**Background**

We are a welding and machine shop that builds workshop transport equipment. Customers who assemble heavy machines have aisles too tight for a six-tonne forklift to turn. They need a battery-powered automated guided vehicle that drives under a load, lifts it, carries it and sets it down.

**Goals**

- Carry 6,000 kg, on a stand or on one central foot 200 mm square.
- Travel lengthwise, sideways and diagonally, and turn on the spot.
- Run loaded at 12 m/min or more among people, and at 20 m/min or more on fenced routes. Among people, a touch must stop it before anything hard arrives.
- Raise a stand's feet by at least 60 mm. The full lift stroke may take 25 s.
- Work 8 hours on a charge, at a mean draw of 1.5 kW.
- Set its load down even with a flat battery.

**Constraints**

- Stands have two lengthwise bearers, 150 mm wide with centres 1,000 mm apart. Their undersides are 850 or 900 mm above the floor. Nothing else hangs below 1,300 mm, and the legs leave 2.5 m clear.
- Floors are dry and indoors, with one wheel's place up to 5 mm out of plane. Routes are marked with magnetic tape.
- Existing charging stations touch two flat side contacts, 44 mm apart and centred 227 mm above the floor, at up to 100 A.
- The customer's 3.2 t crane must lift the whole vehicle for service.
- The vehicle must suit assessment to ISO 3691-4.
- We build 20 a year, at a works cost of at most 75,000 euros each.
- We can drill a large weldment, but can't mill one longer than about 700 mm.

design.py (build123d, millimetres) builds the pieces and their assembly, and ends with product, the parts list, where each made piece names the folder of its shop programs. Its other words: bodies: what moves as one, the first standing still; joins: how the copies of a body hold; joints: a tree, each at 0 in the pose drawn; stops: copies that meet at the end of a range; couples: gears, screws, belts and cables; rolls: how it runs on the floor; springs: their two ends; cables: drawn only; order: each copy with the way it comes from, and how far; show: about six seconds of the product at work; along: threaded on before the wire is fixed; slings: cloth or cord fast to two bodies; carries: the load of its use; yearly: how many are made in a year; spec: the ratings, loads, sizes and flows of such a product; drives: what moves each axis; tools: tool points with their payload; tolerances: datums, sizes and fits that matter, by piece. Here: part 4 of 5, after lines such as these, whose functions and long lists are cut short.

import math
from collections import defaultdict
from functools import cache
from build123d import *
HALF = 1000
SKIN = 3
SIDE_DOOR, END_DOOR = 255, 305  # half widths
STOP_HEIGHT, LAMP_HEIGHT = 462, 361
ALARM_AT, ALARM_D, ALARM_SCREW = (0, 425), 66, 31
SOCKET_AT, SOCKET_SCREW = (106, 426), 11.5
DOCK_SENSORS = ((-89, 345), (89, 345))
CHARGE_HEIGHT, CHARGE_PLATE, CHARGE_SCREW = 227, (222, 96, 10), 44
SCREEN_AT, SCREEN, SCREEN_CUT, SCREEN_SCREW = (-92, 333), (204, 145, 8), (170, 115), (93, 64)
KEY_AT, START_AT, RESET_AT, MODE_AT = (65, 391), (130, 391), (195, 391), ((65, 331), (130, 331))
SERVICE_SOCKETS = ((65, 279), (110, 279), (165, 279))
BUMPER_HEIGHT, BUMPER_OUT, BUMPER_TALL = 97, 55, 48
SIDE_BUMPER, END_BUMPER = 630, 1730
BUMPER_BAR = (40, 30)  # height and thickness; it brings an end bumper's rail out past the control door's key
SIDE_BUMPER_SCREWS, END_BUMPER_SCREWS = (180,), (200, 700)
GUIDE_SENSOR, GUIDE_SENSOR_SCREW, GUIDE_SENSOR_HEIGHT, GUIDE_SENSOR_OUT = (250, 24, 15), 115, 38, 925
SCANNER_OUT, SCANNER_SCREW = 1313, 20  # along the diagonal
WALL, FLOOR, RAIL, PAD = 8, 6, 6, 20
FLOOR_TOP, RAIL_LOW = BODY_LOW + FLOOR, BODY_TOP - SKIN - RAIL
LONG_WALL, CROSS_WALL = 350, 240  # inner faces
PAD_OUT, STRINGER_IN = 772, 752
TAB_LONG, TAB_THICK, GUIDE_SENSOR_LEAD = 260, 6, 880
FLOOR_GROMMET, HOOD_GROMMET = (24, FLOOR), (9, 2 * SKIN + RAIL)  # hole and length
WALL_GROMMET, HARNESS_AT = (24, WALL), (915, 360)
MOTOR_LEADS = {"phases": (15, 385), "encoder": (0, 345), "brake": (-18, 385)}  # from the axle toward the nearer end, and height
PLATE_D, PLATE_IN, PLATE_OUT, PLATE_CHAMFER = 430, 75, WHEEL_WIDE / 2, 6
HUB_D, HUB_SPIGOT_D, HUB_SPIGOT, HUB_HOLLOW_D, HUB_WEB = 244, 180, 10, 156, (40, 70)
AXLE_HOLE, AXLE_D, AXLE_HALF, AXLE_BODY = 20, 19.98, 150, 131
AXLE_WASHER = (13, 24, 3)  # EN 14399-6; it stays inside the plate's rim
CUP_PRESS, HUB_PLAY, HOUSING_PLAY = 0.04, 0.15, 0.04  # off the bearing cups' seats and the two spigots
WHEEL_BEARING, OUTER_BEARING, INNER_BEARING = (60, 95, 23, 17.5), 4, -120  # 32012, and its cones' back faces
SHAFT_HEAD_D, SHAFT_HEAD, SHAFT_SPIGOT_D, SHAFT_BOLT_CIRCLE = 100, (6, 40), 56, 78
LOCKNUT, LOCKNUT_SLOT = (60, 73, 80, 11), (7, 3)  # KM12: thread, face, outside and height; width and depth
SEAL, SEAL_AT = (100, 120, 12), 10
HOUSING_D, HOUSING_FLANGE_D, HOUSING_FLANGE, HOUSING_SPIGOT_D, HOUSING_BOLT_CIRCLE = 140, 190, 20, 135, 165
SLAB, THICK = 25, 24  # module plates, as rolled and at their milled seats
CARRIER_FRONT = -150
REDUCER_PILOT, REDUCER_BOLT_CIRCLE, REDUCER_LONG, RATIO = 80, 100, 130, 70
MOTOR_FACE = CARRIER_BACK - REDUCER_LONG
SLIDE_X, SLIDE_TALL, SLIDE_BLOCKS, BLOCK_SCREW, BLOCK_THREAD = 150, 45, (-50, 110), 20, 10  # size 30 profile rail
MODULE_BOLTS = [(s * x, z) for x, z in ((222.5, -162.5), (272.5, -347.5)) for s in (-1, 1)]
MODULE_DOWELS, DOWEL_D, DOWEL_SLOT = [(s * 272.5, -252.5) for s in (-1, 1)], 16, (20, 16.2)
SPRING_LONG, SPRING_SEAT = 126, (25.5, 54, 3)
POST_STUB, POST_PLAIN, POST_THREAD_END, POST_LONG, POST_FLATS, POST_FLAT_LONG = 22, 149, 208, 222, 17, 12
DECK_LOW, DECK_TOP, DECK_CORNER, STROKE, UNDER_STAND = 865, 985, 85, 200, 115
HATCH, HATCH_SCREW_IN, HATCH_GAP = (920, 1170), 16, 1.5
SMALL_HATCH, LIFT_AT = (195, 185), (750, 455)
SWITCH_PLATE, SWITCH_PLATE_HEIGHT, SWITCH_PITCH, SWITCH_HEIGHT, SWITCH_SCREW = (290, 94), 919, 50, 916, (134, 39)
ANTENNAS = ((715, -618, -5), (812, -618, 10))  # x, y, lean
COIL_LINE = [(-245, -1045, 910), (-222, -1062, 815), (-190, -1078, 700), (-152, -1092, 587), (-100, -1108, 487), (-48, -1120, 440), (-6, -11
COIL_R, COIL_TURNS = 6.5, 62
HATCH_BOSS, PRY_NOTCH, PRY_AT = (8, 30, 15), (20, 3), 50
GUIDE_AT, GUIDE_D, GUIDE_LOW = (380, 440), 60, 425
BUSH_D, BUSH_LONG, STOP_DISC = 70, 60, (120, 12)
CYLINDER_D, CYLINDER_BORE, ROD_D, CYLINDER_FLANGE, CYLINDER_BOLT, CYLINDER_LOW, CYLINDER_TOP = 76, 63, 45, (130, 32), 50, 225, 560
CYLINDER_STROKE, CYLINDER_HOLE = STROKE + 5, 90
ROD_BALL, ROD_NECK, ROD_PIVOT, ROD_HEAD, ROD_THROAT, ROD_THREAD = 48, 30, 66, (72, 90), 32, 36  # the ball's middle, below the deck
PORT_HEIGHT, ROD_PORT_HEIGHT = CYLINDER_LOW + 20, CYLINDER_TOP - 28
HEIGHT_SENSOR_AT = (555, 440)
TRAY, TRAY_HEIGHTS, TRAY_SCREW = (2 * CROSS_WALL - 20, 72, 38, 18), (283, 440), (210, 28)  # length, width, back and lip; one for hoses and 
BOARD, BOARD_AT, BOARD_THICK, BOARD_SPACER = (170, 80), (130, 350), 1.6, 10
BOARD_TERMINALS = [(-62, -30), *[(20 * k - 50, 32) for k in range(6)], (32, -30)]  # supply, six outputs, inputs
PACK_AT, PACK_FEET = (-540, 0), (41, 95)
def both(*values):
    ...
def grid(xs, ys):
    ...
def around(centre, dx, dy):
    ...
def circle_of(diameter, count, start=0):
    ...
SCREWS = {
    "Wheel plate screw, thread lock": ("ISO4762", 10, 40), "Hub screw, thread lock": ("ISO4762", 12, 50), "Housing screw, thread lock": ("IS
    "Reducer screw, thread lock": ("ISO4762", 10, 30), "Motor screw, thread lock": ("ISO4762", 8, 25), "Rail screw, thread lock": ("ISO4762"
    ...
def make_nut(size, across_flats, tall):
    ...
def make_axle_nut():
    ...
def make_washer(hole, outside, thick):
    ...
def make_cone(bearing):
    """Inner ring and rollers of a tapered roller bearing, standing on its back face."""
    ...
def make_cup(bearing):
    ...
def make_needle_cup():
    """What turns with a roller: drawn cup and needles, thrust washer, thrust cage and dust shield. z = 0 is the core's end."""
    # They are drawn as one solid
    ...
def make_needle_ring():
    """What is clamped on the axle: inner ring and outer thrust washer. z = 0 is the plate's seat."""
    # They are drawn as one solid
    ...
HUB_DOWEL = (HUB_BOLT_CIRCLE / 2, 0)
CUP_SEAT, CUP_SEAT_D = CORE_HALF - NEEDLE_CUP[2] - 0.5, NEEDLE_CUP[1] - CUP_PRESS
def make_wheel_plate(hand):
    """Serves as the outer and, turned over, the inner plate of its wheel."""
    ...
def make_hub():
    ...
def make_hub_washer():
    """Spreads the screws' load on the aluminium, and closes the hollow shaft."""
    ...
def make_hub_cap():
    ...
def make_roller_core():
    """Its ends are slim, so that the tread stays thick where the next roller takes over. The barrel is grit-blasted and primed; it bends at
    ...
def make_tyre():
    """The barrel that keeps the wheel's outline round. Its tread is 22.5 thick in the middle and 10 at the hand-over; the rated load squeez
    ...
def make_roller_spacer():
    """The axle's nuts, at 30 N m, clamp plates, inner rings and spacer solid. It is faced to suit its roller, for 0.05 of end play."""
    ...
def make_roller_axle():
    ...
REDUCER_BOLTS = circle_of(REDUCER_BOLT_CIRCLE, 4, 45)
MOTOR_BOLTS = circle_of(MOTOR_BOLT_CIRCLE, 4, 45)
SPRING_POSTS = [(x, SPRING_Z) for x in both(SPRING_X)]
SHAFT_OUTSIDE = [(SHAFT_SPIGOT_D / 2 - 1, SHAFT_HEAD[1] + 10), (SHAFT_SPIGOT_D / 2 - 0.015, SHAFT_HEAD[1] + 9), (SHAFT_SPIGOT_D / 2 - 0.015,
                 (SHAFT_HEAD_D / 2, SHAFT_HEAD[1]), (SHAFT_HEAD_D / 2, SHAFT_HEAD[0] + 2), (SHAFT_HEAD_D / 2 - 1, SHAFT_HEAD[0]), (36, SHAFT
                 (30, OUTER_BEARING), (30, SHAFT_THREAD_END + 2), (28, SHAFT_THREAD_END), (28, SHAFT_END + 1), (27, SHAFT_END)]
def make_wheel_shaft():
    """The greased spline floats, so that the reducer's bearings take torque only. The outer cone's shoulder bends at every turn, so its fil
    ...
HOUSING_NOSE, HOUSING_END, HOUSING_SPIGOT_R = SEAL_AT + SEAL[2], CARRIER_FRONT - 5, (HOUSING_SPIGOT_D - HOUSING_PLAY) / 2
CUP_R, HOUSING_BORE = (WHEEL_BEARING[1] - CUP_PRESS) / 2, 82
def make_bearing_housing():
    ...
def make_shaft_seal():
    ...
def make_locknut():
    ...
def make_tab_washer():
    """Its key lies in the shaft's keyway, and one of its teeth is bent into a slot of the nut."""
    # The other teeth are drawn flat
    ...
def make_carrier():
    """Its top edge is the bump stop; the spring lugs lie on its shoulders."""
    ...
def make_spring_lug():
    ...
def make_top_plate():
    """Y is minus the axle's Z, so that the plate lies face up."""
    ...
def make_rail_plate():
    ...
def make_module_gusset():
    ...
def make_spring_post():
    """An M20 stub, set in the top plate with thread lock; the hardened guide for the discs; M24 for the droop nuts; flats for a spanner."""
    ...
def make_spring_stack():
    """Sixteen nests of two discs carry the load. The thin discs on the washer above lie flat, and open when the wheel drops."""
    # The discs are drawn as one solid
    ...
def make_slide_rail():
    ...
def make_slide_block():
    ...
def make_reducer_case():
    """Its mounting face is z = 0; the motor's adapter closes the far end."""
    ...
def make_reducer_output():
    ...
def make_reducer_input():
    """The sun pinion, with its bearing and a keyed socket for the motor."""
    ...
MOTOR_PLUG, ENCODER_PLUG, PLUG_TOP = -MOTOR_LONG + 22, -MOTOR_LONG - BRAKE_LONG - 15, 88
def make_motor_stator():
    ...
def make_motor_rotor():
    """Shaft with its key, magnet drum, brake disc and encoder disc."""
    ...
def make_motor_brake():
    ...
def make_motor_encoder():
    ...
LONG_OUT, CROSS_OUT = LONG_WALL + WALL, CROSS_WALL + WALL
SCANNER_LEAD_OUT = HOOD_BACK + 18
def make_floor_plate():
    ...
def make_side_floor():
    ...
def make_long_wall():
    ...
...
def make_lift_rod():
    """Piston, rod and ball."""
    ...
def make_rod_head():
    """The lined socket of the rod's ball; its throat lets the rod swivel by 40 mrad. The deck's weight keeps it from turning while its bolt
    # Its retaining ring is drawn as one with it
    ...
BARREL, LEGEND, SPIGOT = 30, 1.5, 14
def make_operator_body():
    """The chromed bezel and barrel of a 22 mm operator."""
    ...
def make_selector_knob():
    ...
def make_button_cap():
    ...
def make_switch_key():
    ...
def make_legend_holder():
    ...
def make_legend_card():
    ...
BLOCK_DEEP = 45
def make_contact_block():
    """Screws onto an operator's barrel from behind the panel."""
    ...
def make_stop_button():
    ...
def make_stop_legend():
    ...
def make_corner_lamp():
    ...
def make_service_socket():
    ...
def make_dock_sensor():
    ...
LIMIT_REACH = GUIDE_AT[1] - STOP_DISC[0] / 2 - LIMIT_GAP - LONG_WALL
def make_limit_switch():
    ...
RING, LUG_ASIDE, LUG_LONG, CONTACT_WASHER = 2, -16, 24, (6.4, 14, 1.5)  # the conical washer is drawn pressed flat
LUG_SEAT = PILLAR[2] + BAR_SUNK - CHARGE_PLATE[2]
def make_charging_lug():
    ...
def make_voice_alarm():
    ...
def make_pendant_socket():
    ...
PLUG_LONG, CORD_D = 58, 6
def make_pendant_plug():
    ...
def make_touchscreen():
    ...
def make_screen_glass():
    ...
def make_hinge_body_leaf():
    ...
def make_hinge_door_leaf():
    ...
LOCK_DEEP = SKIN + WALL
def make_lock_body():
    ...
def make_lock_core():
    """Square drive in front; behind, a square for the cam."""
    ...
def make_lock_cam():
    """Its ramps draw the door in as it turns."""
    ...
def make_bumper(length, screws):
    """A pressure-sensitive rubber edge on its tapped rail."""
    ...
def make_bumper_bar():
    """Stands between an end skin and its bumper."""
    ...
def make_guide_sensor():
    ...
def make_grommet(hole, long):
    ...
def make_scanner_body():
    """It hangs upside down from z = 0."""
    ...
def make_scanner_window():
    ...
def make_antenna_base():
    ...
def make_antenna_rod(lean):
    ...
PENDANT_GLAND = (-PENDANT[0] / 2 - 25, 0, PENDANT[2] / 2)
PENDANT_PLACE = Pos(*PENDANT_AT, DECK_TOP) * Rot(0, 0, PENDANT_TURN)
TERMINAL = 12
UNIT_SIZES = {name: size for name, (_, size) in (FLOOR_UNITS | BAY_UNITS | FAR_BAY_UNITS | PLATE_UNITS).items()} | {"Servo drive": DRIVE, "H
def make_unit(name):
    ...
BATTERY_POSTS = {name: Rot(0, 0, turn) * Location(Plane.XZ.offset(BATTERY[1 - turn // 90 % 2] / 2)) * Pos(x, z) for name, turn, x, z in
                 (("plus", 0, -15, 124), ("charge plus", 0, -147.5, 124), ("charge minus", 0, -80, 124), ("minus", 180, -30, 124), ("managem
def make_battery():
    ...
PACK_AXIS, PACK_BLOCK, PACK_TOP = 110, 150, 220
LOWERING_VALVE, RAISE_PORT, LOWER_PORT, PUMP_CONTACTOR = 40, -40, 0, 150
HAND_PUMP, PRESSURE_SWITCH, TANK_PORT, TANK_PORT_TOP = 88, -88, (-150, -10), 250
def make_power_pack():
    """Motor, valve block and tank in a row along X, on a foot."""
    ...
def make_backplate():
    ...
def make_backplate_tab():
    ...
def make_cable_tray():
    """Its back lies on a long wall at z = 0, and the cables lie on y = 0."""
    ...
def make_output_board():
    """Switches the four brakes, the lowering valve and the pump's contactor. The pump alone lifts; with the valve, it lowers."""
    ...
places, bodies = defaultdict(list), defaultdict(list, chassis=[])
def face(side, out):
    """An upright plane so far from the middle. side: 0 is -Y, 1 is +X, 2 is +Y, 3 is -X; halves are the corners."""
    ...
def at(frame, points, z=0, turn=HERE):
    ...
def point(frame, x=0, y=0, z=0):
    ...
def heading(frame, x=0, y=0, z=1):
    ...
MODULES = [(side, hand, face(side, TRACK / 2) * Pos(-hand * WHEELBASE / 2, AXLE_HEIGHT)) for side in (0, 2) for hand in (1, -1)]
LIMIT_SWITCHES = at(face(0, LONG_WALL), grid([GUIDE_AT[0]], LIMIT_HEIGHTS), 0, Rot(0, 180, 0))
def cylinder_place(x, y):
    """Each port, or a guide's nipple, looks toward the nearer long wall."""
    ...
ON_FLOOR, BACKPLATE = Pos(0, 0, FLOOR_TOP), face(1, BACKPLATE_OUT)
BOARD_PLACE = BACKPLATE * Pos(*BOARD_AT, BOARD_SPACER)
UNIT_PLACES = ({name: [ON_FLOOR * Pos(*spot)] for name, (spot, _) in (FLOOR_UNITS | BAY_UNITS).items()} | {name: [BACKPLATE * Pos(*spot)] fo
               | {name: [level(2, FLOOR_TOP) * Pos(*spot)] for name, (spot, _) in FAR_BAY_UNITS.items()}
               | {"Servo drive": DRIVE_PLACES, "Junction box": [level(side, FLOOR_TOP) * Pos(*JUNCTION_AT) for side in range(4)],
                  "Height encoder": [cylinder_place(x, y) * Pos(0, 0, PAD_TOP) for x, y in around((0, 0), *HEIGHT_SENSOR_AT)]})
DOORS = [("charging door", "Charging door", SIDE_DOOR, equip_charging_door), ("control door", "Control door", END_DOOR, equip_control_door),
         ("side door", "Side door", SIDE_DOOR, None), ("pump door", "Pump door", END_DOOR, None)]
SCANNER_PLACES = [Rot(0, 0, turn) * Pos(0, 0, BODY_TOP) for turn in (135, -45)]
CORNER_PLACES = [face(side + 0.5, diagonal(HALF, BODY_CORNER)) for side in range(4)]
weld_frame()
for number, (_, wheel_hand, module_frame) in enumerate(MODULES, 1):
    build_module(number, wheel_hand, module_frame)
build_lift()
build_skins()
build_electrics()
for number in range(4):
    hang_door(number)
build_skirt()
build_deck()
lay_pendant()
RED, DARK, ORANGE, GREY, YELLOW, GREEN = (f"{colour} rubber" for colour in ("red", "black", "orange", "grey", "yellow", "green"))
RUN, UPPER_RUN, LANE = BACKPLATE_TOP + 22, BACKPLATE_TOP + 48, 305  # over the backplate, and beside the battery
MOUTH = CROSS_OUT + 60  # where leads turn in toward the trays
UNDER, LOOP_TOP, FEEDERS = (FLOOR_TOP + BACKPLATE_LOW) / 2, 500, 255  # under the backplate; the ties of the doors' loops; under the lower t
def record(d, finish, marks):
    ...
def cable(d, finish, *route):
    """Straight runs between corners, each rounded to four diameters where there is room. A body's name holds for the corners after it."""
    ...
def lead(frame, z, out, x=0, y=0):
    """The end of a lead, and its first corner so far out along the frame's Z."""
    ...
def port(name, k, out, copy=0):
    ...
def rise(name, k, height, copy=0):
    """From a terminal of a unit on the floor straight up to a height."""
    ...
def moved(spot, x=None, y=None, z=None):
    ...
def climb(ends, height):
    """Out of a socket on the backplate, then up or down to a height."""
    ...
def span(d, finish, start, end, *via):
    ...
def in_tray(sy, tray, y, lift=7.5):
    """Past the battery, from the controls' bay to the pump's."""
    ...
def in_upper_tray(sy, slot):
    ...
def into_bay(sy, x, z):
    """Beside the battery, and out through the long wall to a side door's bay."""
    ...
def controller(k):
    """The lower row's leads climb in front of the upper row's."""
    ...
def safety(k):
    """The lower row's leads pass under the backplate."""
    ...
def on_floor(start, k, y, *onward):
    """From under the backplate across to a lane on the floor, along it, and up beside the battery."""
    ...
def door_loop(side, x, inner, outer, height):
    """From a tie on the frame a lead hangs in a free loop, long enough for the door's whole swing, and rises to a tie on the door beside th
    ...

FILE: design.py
def board_terminal(k):
    return climb(lead(BOARD_PLACE, BOARD_THICK + 10, 24, *BOARD_TERMINALS[k]), RUN)


def block_lead(spot, x=0, out=24):
    """Out of the back of an operator's contact block."""
    return lead(spot, -SKIN - BLOCK_DEEP, -out, x)


def feeder(k, sx, lane, to):
    """From the distribution block over the contactors, and under the lower tray toward one end."""
    start = rise("Distribution block", k, FEEDERS)
    return [*start, moved(start[1], y=lane), Vector(sx * to, lane, FEEDERS)]


def wire_power():
    post = lambda name, out=0: lead(ON_FLOOR * BATTERY_POSTS[name], TERMINAL, out)
    for pole, d, finish, name, k in (("plus", 14, RED, "Main fuse", 0), ("charge plus", 12, RED, "Charge fuse", 0), ("minus", 14, DARK, "Distribution block", 4)):
        span(d, finish, post(pole), rise(name, k, post(pole)[0].Z))
    span(14, RED, rise("Main fuse", 1, 225), rise("Isolator", 0, 225))
    start, end = rise("Isolator", 1, 225), rise("Main contactor", 0, 225)
    span(14, RED, start, end, moved(start[1], y=-LANE), *[(CROSS_OUT + 22, y, 225) for y in both(LANE)], moved(end[1], y=LANE))
    span(14, RED, rise("Main contactor", 1, 225), rise("Second contactor", 0, 225))
    span(14, RED, rise("Second contactor", 1, 225), rise("Distribution block", 9, 225))
    span(6, RED, rise("Isolator", 2, 185), rise("Control fuse", 0, 185))
    for k, (sy, finish, start) in enumerate(((-1, RED, rise("Control fuse", 1, 360)), (1, DARK, rise("Distribution block", 2, 360)))):
        end = climb(port("Converter", k, 64), UPPER_RUN + 20)
        span(6, finish, start, end, *reversed(into_bay(sy, min(start[1].X, 150), 360)), (400, sy * 120, UPPER_RUN + 20), (780, end[1].Y, UPPER_RUN + 20))
    pump = lead(ON_FLOOR * Pos(*PACK_AT), PACK_TOP, 64, PUMP_CONTACTOR)
    span(16, ORANGE, feeder(7, -1, 296, 300), pump, moved(pump[1], y=130))
    span(12, RED, rise("Charge fuse", 1, 225), rise("Charge contactor", 1, 225))
    out = post("charge minus", 170)
    span(12, RED, rise("Charge fuse", 1, 186), rise("Charging socket", 0, 186), (-80, -560, 186))
    span(12, DARK, post("charge minus"), rise("Charging socket", 1, out[0].Z), moved(out[1], x=-50, y=-330))
    span(5, YELLOW, rise("Charging socket", 2, 175), rise("Junction box", 8, 175))
    starts = ([*climb(out, LOOP_TOP), moved(out[1], y=-765, z=LOOP_TOP)], rise("Charge contactor", 0, LOOP_TOP))
    for k, (start, row) in enumerate(zip(starts, BAR_ROWS)):
        lug = lead(face(0, HALF) * Pos(LUG_ASIDE, CHARGE_HEIGHT + row), -LUG_SEAT - LUG_LONG, -50)
        span(12, RED if k else DARK, start, lug, *door_loop(0, -197 - 16 * k, 765, -lug[1].Y, lug[1].Z))


def wire_drives():
    for n, (side, hand, frame) in enumerate(MODULES):
        sx, sy, carrier = (1 if frame.position.X > 0 else -1), (1 if side else -1), f"carrier {n + 1}"
        socket = lambda k, out: port("Servo drive", k if hand > 0 else 4 - k, out, n)
        supply, control, guard = socket(0, 70), climb(socket(1, 90), UPPER_RUN), socket(4, 40)
        start = feeder((6, 1, 0, 8)[n], sx, (278, 296, 314, 314)[n], (268, 295, 330, 330)[n])
        span(14, ORANGE, start, supply, *[moved(start[-1], y=-120)] * (sy < 0), moved(supply[1], x=sx * 380))
        span(7, GREY, controller(n + 1), control, *(in_upper_tray(sy, 0) if sx < 0 else []))
        start = safety((1, 0, 9, 8)[n])
        if sx > 0:
            span(5, YELLOW, start, climb(guard, UNDER), moved(start[2], x=810))
        else:
            lane = in_upper_tray(sy, 5)
            span(5, YELLOW, start, climb(guard, lane[1][2]), *on_floor(start, 1, sy * 272, (MOUTH + 55, sy * 272, lane[0][2]), *lane))

        def from_motor(name, z, top):
            """Up from a plug, and through its bush in the motor's cover."""
            x, height = MOTOR_LEADS[name]
            plug = climb([Vector(point(frame, -hand * x, top, MOTOR_FACE + z))], height)
            return [carrier, *plug, "chassis"], plug[1]

        for name, d, finish, z, top, end in (("phases", 14, ORANGE, MOTOR_PLUG, PLUG_TOP, socket(3, 56)), ("encoder", 7, GREEN, ENCODER_PLUG, PLUG_TOP - 8, socket(2, 30))):
            route, last = from_motor(name, z, top)
            cable(d, finish, *route, moved(last, y=end[1].Y), *reversed(end))
        route, last = from_motor("brake", MOTOR_PLUG, PLUG_TOP)
        inside = moved(last, y=sy * (LANE - 30))
        cable(5, GREY, *route, inside, moved(inside, z=RUN), *reversed(in_upper_tray(sy, 2) if sx < 0 else []), *reversed(board_terminal(n + 1)))


def wire_controls():
    on_board = lambda k, out: lead(BOARD_PLACE, BOARD_THICK + 10, out, *BOARD_TERMINALS[k])
    span(6, GREY, port("Converter", 2, 30), port("Diode module", 2, 50))
    span(6, GREY, port("Converter", 3, 44), port("Radio", 0, 40))
    span(6, GREY, port("Diode module", 0, 70), port("Safety relay", 13, 30))
    span(6, GREY, port("Diode module", 1, 71), port("Vehicle controller", 9, 46))
    span(6, YELLOW, port("Safety relay", 12, 40), on_board(0, 70))
    span(6, GREY, port("Vehicle controller", 19, 30), on_board(7, 80))
    span(6, YELLOW, port("Vehicle controller", 0, 36), port("Safety relay", 11, 22))
    span(6, GREEN, port("Vehicle controller", 8, 56), port("Radio", 1, 60))
    span(6, GREY, controller(10), lead(ON_FLOOR * BATTERY_POSTS["management"], TERMINAL, 80))
    coil = lambda name, height: climb(lead(UNIT_PLACES[name][0] * Pos(0, 0, 17) * Rot(0, 90, 0), UNIT_SIZES[name][0] / 2, 40), height)
    for k, name in enumerate(("Main contactor", "Second contactor")):
        start, end, y = safety(7 - k), coil(name, 326 + 24 * k), 236 - 7 * k
        span(5, YELLOW, start, end, *on_floor(start, 2 + k, y, (MOUTH + 55, y, end[2].Z), *into_bay(1, end[2].X, end[2].Z)))
    span(5, GREY, controller(11), coil("Charge contactor", 380), *into_bay(-1, -45, 380))
    pack = ON_FLOOR * Pos(*PACK_AT)
    on_pack = lambda spot, height: lead(pack, PACK_TOP, height - FLOOR_TOP - PACK_TOP, *spot)
    for k, spot in ((5, (0, LOWERING_VALVE)), (6, (PUMP_CONTACTOR + 16, 0))):
        span(5, GREY, board_terminal(k), on_pack(spot, RUN), moved(board_terminal(k)[2], x=MOUTH + 60), *in_upper_tray(1, k - 2))
    span(5, YELLOW, rise("Junction box", 4, 335, 3), on_pack((0, PRESSURE_SWITCH), 335))
    for k, spot in enumerate(LIMIT_SWITCHES):
        span(5, GREY, controller(12 + k), climb(lead(spot, 20, 24 + 66 * k), UPPER_RUN))
    plug = lambda n, x, out: lead(UNIT_PLACES["Height encoder"][n] * Pos(0, 0, 37) * Rot(90, 0, 0), HEIGHT_SENSOR[1] / 2, out, x)
    end = plug(2, -15, 130)
    span(5, GREY, controller(14), [*end, moved(end[1], y=-LANE + 60, z=RUN)])
    for a, b, x in ((2, 3, 15), (0, 1, 15)):
        span(5, GREY, climb(plug(a, x, 110), RAIL_LOW), climb(plug(b, -x, 110), RAIL_LOW))
    lane = in_tray(1, 1, 322, 8)
    start, end = (plug(n, 15, HEIGHT_SENSOR_AT[1] - HEIGHT_SENSOR[1] / 2 - lane[0][1]) for n in (3, 1))
    span(5, GREY, start, end, moved(start[1], x=MOUTH + 90), *lane, moved(end[1], x=-MOUTH - 90))
    for n, encoder in enumerate(UNIT_PLACES["Height encoder"]):
        cable(1, "steel", port("Height encoder", 0, 0, n)[0], "deck", moved(encoder.position, z=DECK_LOW))


def wire_boxes():
    for side in range(4):
        sy, front = side - 1, face(side, HALF)
        box = lambda k, height: rise("Junction box", 9 - k, height, side)
        for k, (start, finish) in enumerate(((controller((5, 6, 7, 15)[side]), GREY), (safety((2, 5, 4, 3)[side]), YELLOW))):
            end, height, way = box(9 - k, 160 + 15 * k), 405 - 65 * k, sy if side < 3 else 1 - 2 * k
            y = way * (262 - 4 * side)
            low = on_floor(start, 4 + side, y, (MOUTH + 55, y, TRAY_HEIGHTS[1] + 12 if side == 3 else height)) if k else []
            onward = in_upper_tray(way, 1) if side == 3 else into_bay(sy, 40 + 50 * k, height)
            start, via = (start[:2], []) if side == 1 else (start, [*low, *onward, moved(end[1], z=onward[-1][2])])
            span(7, finish, start, end, *via)
        proud = side % 2 * BUMPER_BAR[1]
        span(5, YELLOW, box(7, 140), lead(front * Pos(0, BUMPER_HEIGHT), proud, -40 - proud))
        under = lead(face(side, GUIDE_SENSOR_OUT) * Pos(0, GUIDE_SENSOR_HEIGHT), 0, GUIDE_SENSOR_LEAD - GUIDE_SENSOR_OUT)
        span(5, GREY, box(6, 132), climb(under, 132))
    for n, front in enumerate(CORNER_PLACES):
        side, sx, sy = ((1, 1, -1), (1, 1, 1), (3, -1, 1), (3, -1, -1))[n]
        ends = [block_lead(front * Pos(0, STOP_HEIGHT)), lead(front * Pos(0, LAMP_HEIGHT), -BARREL, -40)]
        if n % 2:
            spot = SCANNER_PLACES[sx > 0]
            ends.append([Vector(point(spot, 0, y, z)) for y, z in ((SCANNER_OUT - 30, 60), (SCANNER_LEAD_OUT - 8, 60), (SCANNER_LEAD_OUT, 14), (SCANNER_LEAD_OUT, -30), (SCANNER_LEAD_OUT - 70, -70))])
        for k, (end, (dx, dz)) in enumerate(zip(ends, circle_of(7, 3, 90))):  # side by side through their bush
            x, height = sx * (HARNESS_AT[0] + dx), HARNESS_AT[1] + dz
            start = rise("Junction box", 5 + k + 2 * (n % 2), height, side)
            span(4 if k == 2 else 5, GREY if k == 1 else YELLOW, start, end, (x, sy * (LONG_WALL - 40), height), (x, sy * (PAD_OUT + 10), height))


def wire_doors():
    front = face(0, HALF)
    for k, (spot, deep) in enumerate(((ALARM_AT, SKIN + 40), (SOCKET_AT, 20), *[(spot, 50) for spot in DOCK_SENSORS])):
        end = lead(front * Pos(*spot), -deep, -28)
        start = rise("Junction box", 4 + k, LOOP_TOP, 0)
        span(6, GREY, start, end, *door_loop(0, -182 + 8 * k, 800, 895, spot[1] + 12 * (k % 2)))
    front = face(1, HALF)
    operators = [front * Pos(*spot) for spot in (*reversed(MODE_AT), KEY_AT, START_AT, RESET_AT)]
    *sockets, rescue = [lead(front * Pos(*spot), -BARREL, -24 - 8 * k) for k, spot in enumerate(SERVICE_SOCKETS)]
    crossing = ((6, GREEN, controller(16)[:2], lead(front * Pos(*SCREEN_AT), -32, -24, -40), 300), (6, GREY, controller(17)[:2], block_lead(operators[2], -8, 20), 425),
                (5, YELLOW, port("Safety relay", 10, 45), block_lead(operators[4], -8, 20), 440), (5, RED, port("Diode module", 3, 30), rescue, 262))
    for k, (d, finish, start, end, height) in enumerate(crossing):
        span(d, finish, climb(start, LOOP_TOP), end, *door_loop(1, -290 - 10 * k, 850, 960, height))
    for a, b in zip(operators, operators[1:]):
        cable(4, GREY, "control door", *block_lead(a, 0, 16), *reversed(block_lead(b, 8, 16)))
    for k, end in enumerate(sockets):
        cable(5, GREEN, "control door", *lead(front * Pos(*SCREEN_AT), -32, -24 - 8 * k, 60 - 15 * k, -40), *reversed(end))


def wire_deck():
    """Three leads reach the deck in a loop that closes as it sinks."""
    # The drag chain round them is left out
    loop = lambda y: [(760, y, UPPER_RUN + 50), (480, y, UPPER_RUN + 50), "deck", (480, y, DECK_LOW - 25), (700, y, DECK_LOW - 25)]
    switches = at(face(1, HALF + SKIN), SWITCHES)
    start = climb(controller(18)[:2], UPPER_RUN + 50)
    span(8, GREY, start, block_lead(switches[2], 0, 40), *loop(start[2].Y), (800, -280, SWITCH_HEIGHT), (915, -280, SWITCH_HEIGHT))
    for a, b in zip(switches, switches[1:]):
        cable(4, GREY, "deck", *block_lead(a, 9, 16), *reversed(block_lead(b, -9, 16)))
    for k, (x, y, _) in enumerate(ANTENNAS):
        start = climb(port("Radio", 2 + k, 24), UPPER_RUN + 50)
        span(5, DARK, start, lead(Pos(x, y, DECK_TOP), -16, DECK_LOW - 9 - DECK_TOP), *loop(start[2].Y), (x - 30 * (1 - k), start[2].Y - 100, DECK_LOW - 25), (x - 30 * (1 - k), y + 90, DECK_LOW - 25))


def hang_pendant_cord():
    """It leaves the pendant, hangs over the deck's edge in coils, and ends in the plug on the charging door."""
    # The coils keep their shape and sink with the deck
    middle, marks = Spline(*COIL_LINE, mode=Mode.PRIVATE), [("deck", Vector(point(PENDANT_PLACE, *PENDANT_GLAND)), Vector(heading(PENDANT_PLACE, -1, 0, 0)))]
    marks += [("deck", Vector(-257, -1032, 975), Vector(0, -1, -3)), ("deck", Vector(-250, -1043, 930), Vector(1, -1, -6))]
    for k in range(4 * COIL_TURNS + 1):
        t, turn = k / (4 * COIL_TURNS), k * math.pi / 2
        across = (middle % t).cross(Vector(0, 1, 0)).normalized()
        spoke = across * math.cos(turn) + (middle % t).cross(across) * math.sin(turn)
        marks.append(("deck", middle @ t + spoke * COIL_R, (middle % t).cross(spoke) + (middle % t) / 4))
    marks += [("deck", Vector(25, -1122, 424), Vector(1, 0, 0)), ("charging door", Vector(SOCKET_AT[0], -HALF - PLUG_LONG, SOCKET_AT[1]), Vector(0, 1, 0))]
    record(CORD_D, DARK, marks)


def run_hoses():
    """SAE 100R17, DN 6: 210 bar, bends of R50 and more. To lift, the pump feeds brake valve, flow divider and each cylinder's foot; to lower, the manifold, each rod's side and the brake valve's pilot."""
    pack = lambda spot, top, height: lead(ON_FLOOR * Pos(*PACK_AT), top, height - FLOOR_TOP - top, *spot)
    span(13, DARK, pack((0, RAISE_PORT), PACK_TOP, 385), rise("Brake valve", 2, 385))
    span(13, DARK, rise("Brake valve", 0, 300), rise("Flow divider", 5, 300))
    span(13, DARK, rise("Brake valve", 1, 400), rise("Return manifold", 4, 400))
    span(13, DARK, pack((0, LOWER_PORT), PACK_TOP, 400), rise("Return manifold", 5, 400))
    span(13, DARK, pack(TANK_PORT, TANK_PORT_TOP, 425), rise("Flow divider", 4, 425))
    for (x, y), section, branch in zip(LIFTS, (3, 0, 2, 1), (0, 1, 2, 3)):
        sy = 1 if y > 0 else -1
        foot, head = (lead(cylinder_place(x, y) * Pos(0, 0, z) * Rot(90, 0, 0), CYLINDER_D / 2, 122) for z in (PORT_HEIGHT, ROD_PORT_HEIGHT))
        if x < 0:
            start = rise("Flow divider", section, 370)
            span(13, DARK, start, foot, moved(start[1], y=foot[1].Y))
            span(13, DARK, rise("Return manifold", branch, ROD_PORT_HEIGHT), head)
            continue
        # Over the pump, along the lower tray, and on the floor under the far motor's cover.
        for k, (start, end) in enumerate(((rise("Flow divider", section, 465 + 10 * sy), foot), (rise("Return manifold", branch, 505 + 10 * sy), head))):
            tray = in_tray(sy, 0, 300 + 21 * k)
            floor = [(along, tray[0][1], FLOOR_TOP + 8) for along in (400 + 18 * k, x - 50 * k)]
            span(13, DARK, start, end, moved(start[1], -415 - 45 * k, sy * 140), moved(tray[1], x=-385 - 30 * k), moved(tray[0], x=floor[0][0]), *floor)


for harness in (wire_power, wire_drives, wire_controls, wire_boxes, wire_doors, wire_deck, hang_pendant_cord, run_hoses):
    harness()

S355, S235, SHEET, C45, ALLOY, ALUMINIUM = "structural steel S355", "mild steel S235", "steel DC01", "steel C45", "alloy steel 42CrMo4", "aluminium 6061-T6"
WHITE, FRAME_PAINT, MODULE_PAINT, BLACK = "#e9eaee paint", "#9a9da2 paint", "#55595f paint", "black plastic"
NEEDLE_BEARING = "full-complement needle roller bearing HN 2520 on inner ring IR 20 x 25 x 26.5, with thrust bearing NTA-1625, its washers and dust shield, greased"
SLIDE = "profile rail HGR30 with two blocks HGH30CA"
REDUCER = "planetary reducer 115 mm, two stages, 70:1, 290 N m rated, 580 peak, 870 in an emergency stop, shaft DIN 5480 W32 x 1.25"
MOTOR = "servo motor 130 mm, 48 V 1500 W, 3000 rpm, 4.8 N m, with incremental encoder and 24 V 8 N m holding brake"
CYLINDER = f"double-acting hydraulic cylinder, bore 63, rod 45, stroke {CYLINDER_STROKE}, 160 bar, with spherical flange, ball head and vented 5:1 pilot-operated holding valve"
OPERATOR, ANTENNA = "22 mm panel switch operator", "hinged WLAN antenna with bulkhead base"
HINGE, LOCK = "cabinet hinge 40 x 38", "quarter-turn cabinet lock"
SCANNER, PENDANT_NAME = "safety laser scanner, 270 degrees, 24 V 4 W", "hand pendant with four toggle switches and stop button"


def made(material, finish, **more):
    return {"material": material, "finish": finish, **more}


def unit(name, finish, grams, **more):
    return {"bought": name, "finish": finish, "grams": grams, **more}


def thread(male, size, pitch, z0, z1, x=0, y=0):
    return {"male": male, "d": size, "pitch": pitch, "from": [x, y, z0], "to": [x, y, z1]}


def tapped(size, pitch, points, z0, z1):
    return [thread(False, size, pitch, z0, z1, x, y) for x, y in points]


PANEL_THREAD = thread(True, 22, 1.5, 0, -BARREL)
pieces = {
    "Floor plate": made(S355, FRAME_PAINT),
    "Side floor": made(S355, FRAME_PAINT),
    "Long wall": made(S355, FRAME_PAINT),
    "Cross wall": made(S355, FRAME_PAINT),
    "End wall": made(S355, FRAME_PAINT),
    "Side frame": made(S355, FRAME_PAINT),
    "Drive pad": made(S355, FRAME_PAINT),
    "Wheel guard": made(SHEET, FRAME_PAINT),
    "Jack pad": made(S355, FRAME_PAINT),
    "Stringer": made(S355, FRAME_PAINT),
    "Corner gusset": made(S355, FRAME_PAINT),
    "Corner post": made(S355, FRAME_PAINT),
    "Side rail": made(S355, FRAME_PAINT),
    "End rail": made(S355, FRAME_PAINT),
    "Sensor tab": made(S355, FRAME_PAINT),
    "Backplate tab": made(S355, FRAME_PAINT),
    "Module top plate": made(S355, MODULE_PAINT, threads=[thread(False, 20, 2.5, 0, SLAB, x, -z) for x, z in MODULE_BOLTS + SPRING_POSTS]),
    "Rail plate": made(S355, MODULE_PAINT),
    "Module gusset": made(S355, MODULE_PAINT),
    "Carrier": made(S355, MODULE_PAINT),
    "Spring lug": made(S355, MODULE_PAINT),
    "Spring post": made(C45, "blackened steel", threads=[thread(True, 20, 2.5, 5, POST_STUB), thread(True, 24, 3, -POST_PLAIN - 6, -POST_THREAD_END)]),
    "Spring seat": made("tool steel O1", "blackened steel"),
    "Bearing housing": made(C45, "blackened steel"),
    "Wheel shaft": made(ALLOY, "steel"),
    "Hub": made(ALUMINIUM, "aluminium"),
    "Left wheel plate": made(ALUMINIUM, "aluminium"),
    "Right wheel plate": made(ALUMINIUM, "aluminium"),
    "Hub cap": made("stainless steel 304", "#77766f stainless steel"),
    "Hub washer": made(S355, "zinc steel"),
    "Roller core": made(S355, "steel"),
    "Tyre": made("rubber", "#cfc45e plastic"),
    "Roller spacer": made(S355, "steel"),
    "Roller axle": made(ALLOY, "steel", threads=[thread(True, 12, 1.75, way * (AXLE_BODY + 4), way * AXLE_HALF) for way in (-1, 1)]),
    "Guide housing": made(S355, "blackened steel"),
    "Guide bush": made("phosphor bronze", "bronze"),
    "Guide post": made("hardened shaft steel", "steel"),
    "Guide collar": made(ALLOY, "blackened steel"),
    "Stop disc": made(S355, "zinc steel"),
    "Side skin": made(SHEET, WHITE),
    "Arch lip": made(SHEET, WHITE),
    "End skin": made(SHEET, WHITE),
    "End hatch": made(SHEET, WHITE),
    "Corner cover": made(SHEET, WHITE),
    "Side top cover": made(SHEET, WHITE),
    "End top cover": made(SHEET, WHITE),
    "Charging door": made(SHEET, WHITE),
    "Control door": made(SHEET, WHITE),
    "Scanner hood": made(SHEET, WHITE),
    "Hood cheek": made(SHEET, WHITE),
    "Switch plate": made(SHEET, WHITE),
    "Bumper bar": made(ALUMINIUM, "aluminium"),
    "Side door": made(SHEET, WHITE),
    "Pump door": made(SHEET, WHITE),
    "Charging plate": made("phenolic laminate", "#10b060 plastic"),
    "Contact bar": made("copper", "nickel"),
    "Contact pillar": made("copper", "nickel"),
    "Skirt side wall": made("fabric", "#1d2126 fabric"),
    "Skirt side strip": made(SHEET, "black paint"),
    "Skirt corner wall": made("fabric", "#1d2126 fabric"),
    "Skirt corner strip": made(SHEET, "black paint"),
    "Deck top": made(S355, WHITE),
    "Cross beam": made(S355, WHITE),
    "Long beam": made(S355, WHITE),
    "Long ledge": made(S355, WHITE),
    "Short ledge": made(S355, WHITE),
    "Hatch ring": made(S355, WHITE),
    "Lift seat": made(S355, WHITE),
    "Side soffit": made(S355, WHITE),
    "End soffit": made(S355, WHITE),
    "Hatch stiffener": made(S355, WHITE),
    "Hatch boss": made(S355, WHITE),
    "Deck rim": made(S235, WHITE),
    "Switch rim": made(S235, WHITE),
    "Deck corner": made(S235, WHITE),
    "Large hatch": made(S355, WHITE),
    "Small hatch": made(S355, WHITE),
    "Backplate": made(S235, "zinc steel"),
    "Motor cover": made("galvanised steel DX51D", "zinc steel"),
    "Cable tray": made("galvanised steel DX51D", "zinc steel"),
    "Output board": made("FR4", "green plastic"),
    "Roller bearing cup": unit(NEEDLE_BEARING, "steel", 57, material="bearing steel 100Cr6"),
    "Roller bearing ring": unit(NEEDLE_BEARING, "steel", 45, material="bearing steel 100Cr6"),
    "Wheel bearing cup": unit("tapered roller bearing 32012 X", "steel", 200, material="bearing steel 100Cr6"),
    "Wheel bearing cone": unit("tapered roller bearing 32012 X", "steel", 390, material="bearing steel 100Cr6"),
    "Shaft seal": unit("radial shaft seal DIN 3760 100 x 120 x 12", "black rubber", 70, material="rubber NBR"),
    "Locknut": unit("shaft nut DIN 981 KM12, M60 x 2", "steel", 170, material="steel C45", threads=[thread(False, 60, 2, 0, LOCKNUT[3])]),
    "Tab washer": unit("tab lock washer DIN 5406 MB12", "steel", 25, material=SHEET),
    "Axle nut": {"bought": "ISO7040 M12"},
    "Axle washer": unit("hardened washer EN 14399-6 M12", "zinc steel", 7, material="steel C45"),
    "Grease nipple": unit("grease nipple DIN 71412 A M6", "zinc steel", 3, threads=[thread(True, 6, 1, 0, -5.5)]),
    "Contact washer": unit("conical spring washer DIN 6796 M6", "stainless steel", 1.4, material="stainless spring steel 301"),
    "Spring stack": unit("disc spring stack DIN 2093, 16 nests of two A50 and 8 single C50, free length 139.9", "blackened steel", 1250, material="spring steel"),
    "Slide rail": unit(SLIDE, "steel", 1340, material="bearing steel 100Cr6"),
    "Slide block": unit(SLIDE, "steel", 880, material="bearing steel 100Cr6", threads=tapped(8, 1.25, around((0, 0), BLOCK_SCREW, BLOCK_SCREW), SLIDE_TALL, SLIDE_TALL - BLOCK_THREAD)),

    "Reducer case": unit(REDUCER, "aluminium", 6000, threads=tapped(10, 1.5, REDUCER_BOLTS, 0, -22) + tapped(8, 1.25, MOTOR_BOLTS, -REDUCER_LONG, 18 - REDUCER_LONG)),
    "Reducer output": unit(REDUCER, "steel", 2600),
    "Reducer input": unit(REDUCER, "steel", 400),
    "Motor stator": unit(MOTOR, "black paint", 5200),
    "Motor rotor": unit(MOTOR, "steel", 2800),
    "Motor brake": unit(MOTOR, "black paint", 1600),
    "Motor encoder": unit(MOTOR, BLACK, 300),
    "Lift cylinder": unit(CYLINDER, "black paint", 6700),
    "Cylinder flange": unit(CYLINDER, "black paint", 2300),
    "Lift rod": unit(CYLINDER, "chrome", 4300),
    "Rod head": unit(CYLINDER, "zinc steel", 2300, threads=[thread(False, 20, 2.5, DECK_LOW, DECK_LOW - ROD_THREAD)]),
    "Power pack": unit("hydraulic power pack 48 V 2.2 kW, 7.5 L/min, 150 bar relief valve, 90 bar pressure switch, 24 V 4/2 lowering valve with hand override, "
                       "3.7 L/min flow regulator and 45 bar relief valve for lowering, hand pump, 7 L tank", "dark grey paint", 23500),
    "Battery": unit("LiFePO4 battery 51.2 V 300 Ah with BMS protection and thermistors", "#27508c paint", 130000),
    "Flow divider": unit("four-section gear flow divider and combiner, 7.5 L/min, with a 120 bar relief valve and a make-up check valve on each section, and a tank port", "steel", 7000),
    "Brake valve": unit("balanced hydraulic lowering brake valve G1/4, free flow for lifting, opens at 30 bar of pilot at any load", "steel", 1500),
    "Return manifold": unit("hydraulic manifold, six ports G1/4", "steel", 1400),
    "Main fuse": unit("fuse 250 A 80 V in holder", BLACK, 300),
    "Charge fuse": unit("fuse 125 A 80 V in holder", BLACK, 150),
    "Charging socket": unit("battery charging socket DIN 43589, 160 A 80 V, with pilot contact and dust cap", "grey plastic", 400),
    "Diode module": unit("diode redundancy module 24 V 10 A, two inputs, two fused outputs", "grey plastic", 120),
    "Control fuse": unit("fuse 16 A 80 V in holder", BLACK, 50),
    "Isolator": unit("battery isolator switch 300 A 60 V", "red plastic", 500),
    "Main contactor": unit("DC contactor 250 A 48 V with precharge, 24 V coil", BLACK, 700),
    "Second contactor": unit("DC contactor 250 A 48 V, 24 V coil, mirror contact", BLACK, 650),
    "Charge contactor": unit("DC contactor 200 A 48 V, 24 V coil", BLACK, 600),
    "Distribution block": unit("two-pole fused distribution block 250 A 60 V", "grey plastic", 900),
    "Vehicle controller": unit("AGV controller 24 V 15 W with CANopen, Ethernet and I/O", "dark grey paint", 1200),
    "Safety relay": unit("two-channel safety controller 24 V 5 W with delayed outputs and speed monitor", "yellow plastic", 500),
    "Converter": unit("isolated DC/DC converter 48 V to 24 V, 480 W, fused outputs", "aluminium", 1200),
    "Radio": unit("WLAN client 24 V 5 W with two antenna ports", "grey plastic", 300),
    "Servo drive": unit("servo drive 48 V, 50 A rated, 120 A peak, CANopen, safe torque off, 24 V logic supply", "dark grey paint", 1600),
    "Junction box": unit("sensor and safety junction box, 24 V, ten M12 sockets", BLACK, 350),
    "Height encoder": unit("absolute draw-wire encoder 500 mm, 24 V, CANopen in and out", "aluminium", 400),
    "Limit switch": unit("inductive limit switch M18, 24 V", "chrome", 70, threads=[thread(True, 18, 1, 0, -LIMIT_REACH)]),
    "Dock sensor": unit("photoelectric sensor M18, 24 V", BLACK, 50, threads=[thread(True, 18, 1, 0, -50)]),
    "Sensor nut": unit("sensor nut M18 x 1", "chrome", 7, threads=[thread(False, 18, 1, 0, 4)]),
    "Panel nut": unit("panel nut M22 x 1.5", "zinc steel", 8, threads=[thread(False, 22, 1.5, 0, 5)]),
    "Antenna nut": unit("panel nut M12 x 1", "chrome", 4, threads=[thread(False, 12, 1, 0, 4)]),
    "Operator body": unit(OPERATOR, "chrome", 40, threads=[PANEL_THREAD]),
    "Selector knob": unit(OPERATOR, BLACK, 6),
    "Start button": unit(OPERATOR, "#12d080 plastic", 4),
    "Reset button": unit(OPERATOR, BLACK, 4),
    "Switch key": unit(OPERATOR, "chrome", 10),
    "Legend holder": unit("legend holder with card for 22 mm operators", BLACK, 2),
    "Legend card": unit("legend holder with card for 22 mm operators", "white plastic", 1),
    "Contact block": unit("two-pole contact block 24 V 3 A with ring nut", "grey plastic", 25, threads=[thread(False, 22, 1.5, 0, BARREL)]),
    "Stop button": unit("emergency stop button 22 mm, 40 mm mushroom, twist release", "#e0303a plastic", 45, threads=[PANEL_THREAD]),
    "Stop legend": unit("emergency stop legend 60 mm", "#f0d820 plastic", 4),
    "Corner lamp": unit("LED dome lamp 50 mm, 24 V 1.5 W", "#d4d8ee plastic", 50, threads=[PANEL_THREAD]),
    "Service socket": unit("panel service socket 22 mm with cap", "chrome", 30, threads=[PANEL_THREAD]),
    "Voice alarm": unit("voice alarm 24 V 5 W", BLACK, 200, threads=tapped(3, 0.5, around((0, 0), ALARM_SCREW, ALARM_SCREW), 0, -6)),
    "Pendant socket": unit("circular flange socket M20, 12 poles", "chrome", 35, threads=[thread(True, 20, 1, 5, 14)]),
    "Pendant plug": unit("circular keyed plug M20, 12 poles", "dark grey paint", 45, threads=[thread(False, 20, 1, 5, 14)]),
    "Touchscreen": unit("touch panel 7 inch, 24 V 8 W", "#3c3c44 plastic", 550, threads=tapped(3, 0.5, around((0, 0), *SCREEN_SCREW), 0, 5)),
    "Screen glass": unit("touch panel 7 inch, 24 V 8 W", "#7c868c plastic", 50),
    "Hinge body leaf": unit(HINGE, "steel", 22, material="stainless steel 304"),
    "Hinge door leaf": unit(HINGE, "steel", 18, material="stainless steel 304"),
    "Lock body": unit(LOCK, "chrome", 30, threads=[thread(True, 22, 1.5, 0, 0.1 - LOCK_DEEP)]),
    "Lock core": unit(LOCK, "chrome", 12, threads=[thread(False, 5, 0.8, -LOCK_DEEP - 2.8, -2)]),
    "Lock cam": unit("cam for quarter-turn lock, 37 mm", "zinc steel", 16),
    "Side bumper": unit("safety edge 48 x 55 on its rail, 630 long, two channels", "#2c2e36 rubber", 900, threads=tapped(6, 1, grid(both(*SIDE_BUMPER_SCREWS), [0]), 0, 11)),
    "End bumper": unit("safety edge 48 x 55 on its rail, 1730 long, two channels", "#2c2e36 rubber", 2500, threads=tapped(6, 1, grid(both(*END_BUMPER_SCREWS), [0]), 0, 11)),
    "Floor grommet": unit("push-in cable bush for a 24 mm hole", BLACK, 3),
    "Wall grommet": unit("split push-in cable bush with sealing membrane for a 24 mm hole", BLACK, 4),
    "Hood grommet": unit("push-in cable bush for a 9 mm hole", BLACK, 1),
    "Charging lug": unit("angled cable lug 25 mm2, M6", "nickel", 12, material="copper"),
    "Guide sensor": unit("magnetic tape guide sensor 250 mm, 24 V", "aluminium", 200),
    "Scanner body": unit(SCANNER, "white plastic", 140, threads=tapped(3, 0.5, around((0, 0), SCANNER_SCREW, SCANNER_SCREW), 0, -6)),
    "Scanner window": unit(SCANNER, "#0b2f55 plastic", 60),
    "Antenna base": unit(ANTENNA, "white plastic", 20, threads=[thread(True, 12, 1, 0, -16)]),
    "Left antenna": unit(ANTENNA, BLACK, 15),
    "Right antenna": unit(ANTENNA, BLACK, 15),
    "Pendant": unit(PENDANT_NAME, "#dcdcdc plastic", 300),
    "Pendant toggle": unit(PENDANT_NAME, BLACK, 8),
    "Pendant stop": unit(PENDANT_NAME, "#e0303a plastic", 20),
    "Board spacer": unit("hexagon spacer M3 x 10, male and female", "brass", 2, material="brass C360", threads=[thread(True, 3, 0.5, 0, -6), thread(False, 3, 0.5, BOARD_SPACER, BOARD_SPACER - 7)]),
    "Hub dowel": {"bought": "ISO2338 10x30"},
    "Module dowel": {"bought": f"ISO2338 {DOWEL_D}x40"},
    "Droop nut": {"bought": "ISO4032 M24"},
    "Jam nut": {"bought": "ISO4035 M24"},
    "Hinge nut": {"bought": "ISO4032 M4"},
    "Charging nut": {"bought": "ISO4032 M5"},
    "Contact nut": {"bought": "ISO4032 M6", "finish": "stainless steel"},
    **{name: {"bought": f"{standard} M{size}x{length}", "finish": "zinc steel" if standard == "ISO4762" else "stainless steel"} for name, (standard, size, length) in SCREWS.items()},
}


def held_to(*features):
    return {"general": "ISO 2768-mK", "features": list(features)}


def seat(radius, z, size, position=0.04):
    return {"at": [radius, 0, z], "size": size, "position": position}


def dowel_hole(x, y, z, position=0.04):
    return {"at": [x, y, z], "size": "H7", "position": position}


tolerances = {
    "Hub": held_to(*[seat((HUB_SPIGOT_D - HUB_PLAY) / 2, z, "js7") for z in both(PLATE_IN + 5)], *[dowel_hole(*HUB_DOWEL, z) for z in both(PLATE_IN - 5)], seat(SHAFT_SPIGOT_D / 2, HUB_WEB[0] + 5, "H7")),
    **{f"{hand} wheel plate": held_to(seat(HUB_SPIGOT_D / 2, PLATE_IN + 5, "H8"), dowel_hole(*HUB_DOWEL, PLATE_IN + 5)) for hand in ("Left", "Right")},
    "Roller core": held_to(*[seat(CUP_SEAT_D / 2, z, "JS7", 0.05) for z in both(CUP_SEAT + 5)]),
    "Bearing housing": held_to(seat(HOUSING_SPIGOT_R, CARRIER_FRONT - 2, "js7"), seat(CUP_R, OUTER_BEARING - 15, "JS7"), seat(CUP_R, INNER_BEARING + 15, "JS7"), seat(SEAL[1] / 2, SEAL_AT + 5, "H8")),
    "Carrier": held_to(seat(HOUSING_SPIGOT_D / 2, THICK - 5, "H8"), seat(REDUCER_PILOT / 2, 5, "H7")),
    "Wheel shaft": held_to(seat(WHEEL_BEARING[0] / 2, OUTER_BEARING - 12, [0, 0.02]),  # the land that carries both cones is k6
                           seat(SHAFT_OUTSIDE[1][0], SHAFT_HEAD[1] + 5, "js7")),
    "Module top plate": held_to(*[dowel_hole(x, -z, SLAB / 2, 0.2) for x, z in MODULE_DOWELS]),
    "Drive pad": held_to(dowel_hole(*PAD_DOWEL, PAD / 2, 0.2)),
    "Guide housing": held_to(*[seat(BUSH_D / 2, z, "H7") for z in (GUIDE_LOW + BUSH_LONG / 2, REST - BUSH_LONG / 2)]),
    "Guide bush": held_to(seat((BUSH_D + BUSH_PRESS) / 2, BUSH_LONG / 2, "js7"), seat((GUIDE_D + GUIDE_PLAY) / 2, BUSH_LONG / 2, "H7")),
}

if __name__ == "__main__":
    assembly = Compound(children=[
        *[spot * make_floor_plate() for spot in places["Floor plate"]],  # Floor plate
        *[spot * make_side_floor() for spot in places["Side floor"]],  # Side floor
        *[spot * make_long_wall() for spot in places["Long wall"]],  # Long wall
        *[spot * make_cross_wall() for spot in places["Cross wall"]],  # Cross wall
        *[spot * make_end_wall() for spot in places["End wall"]],  # End wall
        *[spot * make_side_frame() for spot in places["Side frame"]],  # Side frame
        *[spot * make_drive_pad() for spot in places["Drive pad"]],  # Drive pad
        *[spot * make_wheel_guard() for spot in places["Wheel guard"]],  # Wheel guard
        *[spot * make_jack_pad() for spot in places["Jack pad"]],  # Jack pad
        *[spot * make_stringer() for spot in places["Stringer"]],  # Stringer
        *[spot * make_corner_gusset() for spot in places["Corner gusset"]],  # Corner gusset
        *[spot * make_corner_post() for spot in places["Corner post"]],  # Corner post
        *[spot * make_side_rail() for spot in places["Side rail"]],  # Side rail
        *[spot * make_end_rail() for spot in places["End rail"]],  # End rail
        *[spot * make_sensor_tab() for spot in places["Sensor tab"]],  # Sensor tab
        *[spot * make_backplate_tab() for spot in places["Backplate tab"]],  # Backplate tab
        *[spot * make_top_plate() for spot in places["Module top plate"]],  # Module top plate
        *[spot * make_rail_plate() for spot in places["Rail plate"]],  # Rail plate
        *[spot * make_module_gusset() for spot in places["Module gusset"]],  # Module gusset
        *[spot * make_carrier() for spot in places["Carrier"]],  # Carrier
        *[spot * make_spring_lug() for spot in places["Spring lug"]],  # Spring lug
        *[spot * make_spring_post() for spot in places["Spring post"]],  # Spring post
        *[spot * make_washer(*SPRING_SEAT) for spot in places["Spring seat"]],  # Spring seat
        *[spot * make_bearing_housing() for spot in places["Bearing housing"]],  # Bearing housing
        *[spot * make_wheel_shaft() for spot in places["Wheel shaft"]],  # Wheel shaft
        *[spot * make_hub() for spot in places["Hub"]],  # Hub
        *[spot * make_wheel_plate(1) for spot in places["Left wheel plate"]],  # Left wheel plate
        *[spot * make_wheel_plate(-1) for spot in places["Right wheel plate"]],  # Right wheel plate
        *[spot * make_hub_cap() for spot in places["Hub cap"]],  # Hub cap
        *[spot * make_hub_washer() for spot in places["Hub washer"]],  # Hub washer
        *[spot * make_roller_core() for spot in places["Roller core"]],  # Roller core
        *[spot * make_tyre() for spot in places["Tyre"]],  # Tyre
        *[spot * make_roller_spacer() for spot in places["Roller spacer"]],  # Roller spacer
        *[spot * make_roller_axle() for spot in places["Roller axle"]],  # Roller axle
        *[spot * make_guide_housing() for spot in places["Guide housing"]],  # Guide housing
        *[spot * make_guide_bush() for spot in places["Guide bush"]],  # Guide bush
        *[spot * make_guide_post() for spot in places["Guide post"]],  # Guide post
        *[spot * make_guide_collar() for spot in places["Guide collar"]],  # Guide collar
        *[spot * make_stop_disc() for spot in places["Stop disc"]],  # Stop disc
        *[spot * make_side_skin() for spot in places["Side skin"]],  # Side skin
        *[spot * make_arch_lip() for spot in places["Arch lip"]],  # Arch lip
        *[spot * make_end_skin() for spot in places["End skin"]],  # End skin
        *[spot * make_end_hatch() for spot in places["End hatch"]],  # End hatch
        *[spot * make_corner_cover() for spot in places["Corner cover"]],  # Corner cover
        *[spot * make_side_top_cover() for spot in places["Side top cover"]],  # Side top cover
        *[spot * make_end_top_cover() for spot in places["End top cover"]],  # End top cover
        *[spot * make_charging_door() for spot in places["Charging door"]],  # Charging door
        *[spot * make_control_door() for spot in places["Control door"]],  # Control door
        *[spot * make_scanner_hood() for spot in places["Scanner hood"]],  # Scanner hood
        *[spot * make_hood_cheek() for spot in places["Hood cheek"]],  # Hood cheek
        *[spot * make_switch_plate() for spot in places["Switch plate"]],  # Switch plate
        *[spot * make_bumper_bar() for spot in places["Bumper bar"]],  # Bumper bar
        *[spot * make_plain_door(SIDE_DOOR) for spot in places["Side door"]],  # Side door
        *[spot * make_pump_door() for spot in places["Pump door"]],  # Pump door
        *[spot * make_charging_plate() for spot in places["Charging plate"]],  # Charging plate
        *[spot * make_contact_bar() for spot in places["Contact bar"]],  # Contact bar
        *[spot * make_contact_pillar() for spot in places["Contact pillar"]],  # Contact pillar
        *[spot * make_skirt_wall("side") for spot in places["Skirt side wall"]],  # Skirt side wall
        *[spot * make_skirt_strip("side") for spot in places["Skirt side strip"]],  # Skirt side strip
        *[spot * make_skirt_wall("corner") for spot in places["Skirt corner wall"]],  # Skirt corner wall
        *[spot * make_skirt_strip("corner") for spot in places["Skirt corner strip"]],  # Skirt corner strip
        *[spot * make_deck_top() for spot in places["Deck top"]],  # Deck top
        *[spot * make_cross_beam() for spot in places["Cross beam"]],  # Cross beam
        *[spot * make_long_beam() for spot in places["Long beam"]],  # Long beam
        *[spot * make_long_ledge() for spot in places["Long ledge"]],  # Long ledge
        *[spot * make_short_ledge() for spot in places["Short ledge"]],  # Short ledge
        *[spot * make_hatch_ring() for spot in places["Hatch ring"]],  # Hatch ring
        *[spot * make_lift_seat() for spot in places["Lift seat"]],  # Lift seat
        *[spot * make_side_soffit() for spot in places["Side soffit"]],  # Side soffit
        *[spot * make_end_soffit() for spot in places["End soffit"]],  # End soffit
        *[spot * make_hatch_stiffener() for spot in places["Hatch stiffener"]],  # Hatch stiffener
        *[spot * make_washer(*HATCH_BOSS) for spot in places["Hatch boss"]],  # Hatch boss
        *[spot * make_deck_rim(HALF - DECK_CORNER) for spot in places["Deck rim"]],  # Deck rim
        *[spot * make_deck_rim(HALF - DECK_CORNER, True) for spot in places["Switch rim"]],  # Switch rim
        *[spot * make_deck_rim(DECK_CORNER / math.sqrt(2)) for spot in places["Deck corner"]],  # Deck corner
        *[spot * make_hatch(HATCH) for spot in places["Large hatch"]],  # Large hatch
        *[spot * make_hatch(SMALL_HATCH) for spot in places["Small hatch"]],  # Small hatch
        *[spot * make_backplate() for spot in places["Backplate"]],  # Backplate
        *[spot * make_motor_cover() for spot in places["Motor cover"]],  # Motor cover
        *[spot * make_cable_tray() for spot in places["Cable tray"]],  # Cable tray
        *[spot * make_output_board() for spot in places["Output board"]],  # Output board
        *[spot * make_needle_cup() for spot in places["Roller bearing cup"]],  # Roller bearing cup
        *[spot * make_needle_ring() for spot in places["Roller bearing ring"]],  # Roller bearing ring
        *[spot * make_cup(WHEEL_BEARING) for spot in places["Wheel bearing cup"]],  # Wheel bearing cup
        *[spot * make_cone(WHEEL_BEARING) for spot in places["Wheel bearing cone"]],  # Wheel bearing cone
        *[spot * make_shaft_seal() for spot in places["Shaft seal"]],  # Shaft seal
        *[spot * make_locknut() for spot in places["Locknut"]],  # Locknut
        *[spot * make_tab_washer() for spot in places["Tab washer"]],  # Tab washer
        *[spot * make_axle_nut() for spot in places["Axle nut"]],  # Axle nut
        *[spot * make_washer(*AXLE_WASHER) for spot in places["Axle washer"]],  # Axle washer
        *[spot * make_grease_nipple() for spot in places["Grease nipple"]],  # Grease nipple
        *[spot * make_washer(*CONTACT_WASHER) for spot in places["Contact washer"]],  # Contact washer
        *[spot * make_spring_stack() for spot in places["Spring stack"]],  # Spring stack
        *[spot * make_slide_rail() for spot in places["Slide rail"]],  # Slide rail
        *[spot * make_slide_block() for spot in places["Slide block"]],  # Slide block
        *[spot * make_reducer_case() for spot in places["Reducer case"]],  # Reducer case
        *[spot * make_reducer_output() for spot in places["Reducer output"]],  # Reducer output
        *[spot * make_reducer_input() for spot in places["Reducer input"]],  # Reducer input
        *[spot * make_motor_stator() for spot in places["Motor stator"]],  # Motor stator
        *[spot * make_motor_rotor() for spot in places["Motor rotor"]],  # Motor rotor
        *[spot * make_motor_brake() for spot in places["Motor brake"]],  # Motor brake
        *[spot * make_motor_encoder() for spot in places["Motor encoder"]],  # Motor encoder
        *[spot * make_lift_cylinder() for spot in places["Lift cylinder"]],  # Lift cylinder
        *[spot * make_lift_rod() for spot in places["Lift rod"]],  # Lift rod
        *[spot * make_cylinder_flange() for spot in places["Cylinder flange"]],  # Cylinder flange
        *[spot * make_rod_head() for spot in places["Rod head"]],  # Rod head
        *[spot * make_power_pack() for spot in places["Power pack"]],  # Power pack
        *[spot * make_battery() for spot in places["Battery"]],  # Battery
        *[spot * make_unit("Flow divider") for spot in places["Flow divider"]],  # Flow divider
        *[spot * make_unit("Return manifold") for spot in places["Return manifold"]],  # Return manifold
        *[spot * make_unit("Brake valve") for spot in places["Brake valve"]],  # Brake valve
        *[spot * make_unit("Charging socket") for spot in places["Charging socket"]],  # Charging socket
        *[spot * make_unit("Diode module") for spot in places["Diode module"]],  # Diode module
        *[spot * make_unit("Main fuse") for spot in places["Main fuse"]],  # Main fuse
        *[spot * make_unit("Charge fuse") for spot in places["Charge fuse"]],  # Charge fuse
        *[spot * make_unit("Control fuse") for spot in places["Control fuse"]],  # Control fuse
        *[spot * make_unit("Isolator") for spot in places["Isolator"]],  # Isolator
        *[spot * make_unit("Main contactor") for spot in places["Main contactor"]],  # Main contactor
        *[spot * make_unit("Second contactor") for spot in places["Second contactor"]],  # Second contactor
        *[spot * make_unit("Charge contactor") for spot in places["Charge contactor"]],  # Charge contactor
        *[spot * make_unit("Distribution block") for spot in places["Distribution block"]],  # Distribution block
        *[spot * make_unit("Vehicle controller") for spot in places["Vehicle controller"]],  # Vehicle controller
        *[spot * make_unit("Safety relay") for spot in places["Safety relay"]],  # Safety relay
        *[spot * make_unit("Converter") for spot in places["Converter"]],  # Converter
        *[spot * make_unit("Radio") for spot in places["Radio"]],  # Radio
        *[spot * make_unit("Servo drive") for spot in places["Servo drive"]],  # Servo drive
        *[spot * make_unit("Junction box") for spot in places["Junction box"]],  # Junction box
        *[spot * make_unit("Height encoder") for spot in places["Height encoder"]],  # Height encoder
        *[spot * make_limit_switch() for spot in places["Limit switch"]],  # Limit switch
        *[spot * make_dock_sensor() for spot in places["Dock sensor"]],  # Dock sensor
        *[spot * make_nut(18, 24, 4) for spot in places["Sensor nut"]],  # Sensor nut
        *[spot * make_nut(22, 27, 5) for spot in places["Panel nut"]],  # Panel nut
        *[spot * make_nut(12, 16, 4) for spot in places["Antenna nut"]],  # Antenna nut
        *[spot * make_operator_body() for spot in places["Operator body"]],  # Operator body
        *[spot * make_selector_knob() for spot in places["Selector knob"]],  # Selector knob
        *[spot * make_button_cap() for spot in places["Start button"]],  # Start button
        *[spot * make_button_cap() for spot in places["Reset button"]],  # Reset button
        *[spot * make_switch_key() for spot in places["Switch key"]],  # Switch key
        *[spot * make_legend_holder() for spot in places["Legend holder"]],  # Legend holder
        *[spot * make_legend_card() for spot in places["Legend card"]],  # Legend card
        *[spot * make_contact_block() for spot in places["Contact block"]],  # Contact block
        *[spot * make_stop_button() for spot in places["Stop button"]],  # Stop button
        *[spot * make_stop_legend() for spot in places["Stop legend"]],  # Stop legend
        *[spot * make_corner_lamp() for spot in places["Corner lamp"]],  # Corner lamp
        *[spot * make_service_socket() for spot in places["Service socket"]],  # Service socket
        *[spot * make_voice_alarm() for spot in places["Voice alarm"]],  # Voice alarm
        *[spot * make_pendant_socket() for spot in places["Pendant socket"]],  # Pendant socket
        *[spot * make_pendant_plug() for spot in places["Pendant plug"]],  # Pendant plug
        *[spot * make_touchscreen() for spot in places["Touchscreen"]],  # Touchscreen
        *[spot * make_screen_glass() for spot in places["Screen glass"]],  # Screen glass
        *[spot * make_hinge_body_leaf() for spot in places["Hinge body leaf"]],  # Hinge body leaf
        *[spot * make_hinge_door_leaf() for spot in places["Hinge door leaf"]],  # Hinge door leaf
        *[spot * make_lock_body() for spot in places["Lock body"]],  # Lock body
        *[spot * make_lock_core() for spot in places["Lock core"]],  # Lock core
        *[spot * make_lock_cam() for spot in places["Lock cam"]],  # Lock cam
        *[spot * make_bumper(SIDE_BUMPER, SIDE_BUMPER_SCREWS) for spot in places["Side bumper"]],  # Side bumper
        *[spot * make_bumper(END_BUMPER, END_BUMPER_SCREWS) for spot in places["End bumper"]],  # End bumper
        *[spot * make_grommet(*FLOOR_GROMMET) for spot in places["Floor grommet"]],  # Floor grommet
        *[spot * make_grommet(*WALL_GROMMET) for spot in places["Wall grommet"]],  # Wall grommet
        *[spot * make_grommet(*HOOD_GROMMET) for spot in places["Hood grommet"]],  # Hood grommet
        *[spot * make_charging_lug() for spot in places["Charging lug"]],  # Charging lug
        *[spot * make_guide_sensor() for spot in places["Guide sensor"]],  # Guide sensor
        *[spot * make_scanner_body() for spot in places["Scanner body"]],  # Scanner body
        *[spot * make_scanner_window() for spot in places["Scanner window"]],  # Scanner window
        *[spot * make_antenna_base() for spot in places["Antenna base"]],  # Antenna base
        *[spot * make_antenna_rod(ANTENNAS[0][2]) for spot in places["Left antenna"]],  # Left antenna
        *[spot * make_antenna_rod(ANTENNAS[1][2]) for spot in places["Right antenna"]],  # Right antenna
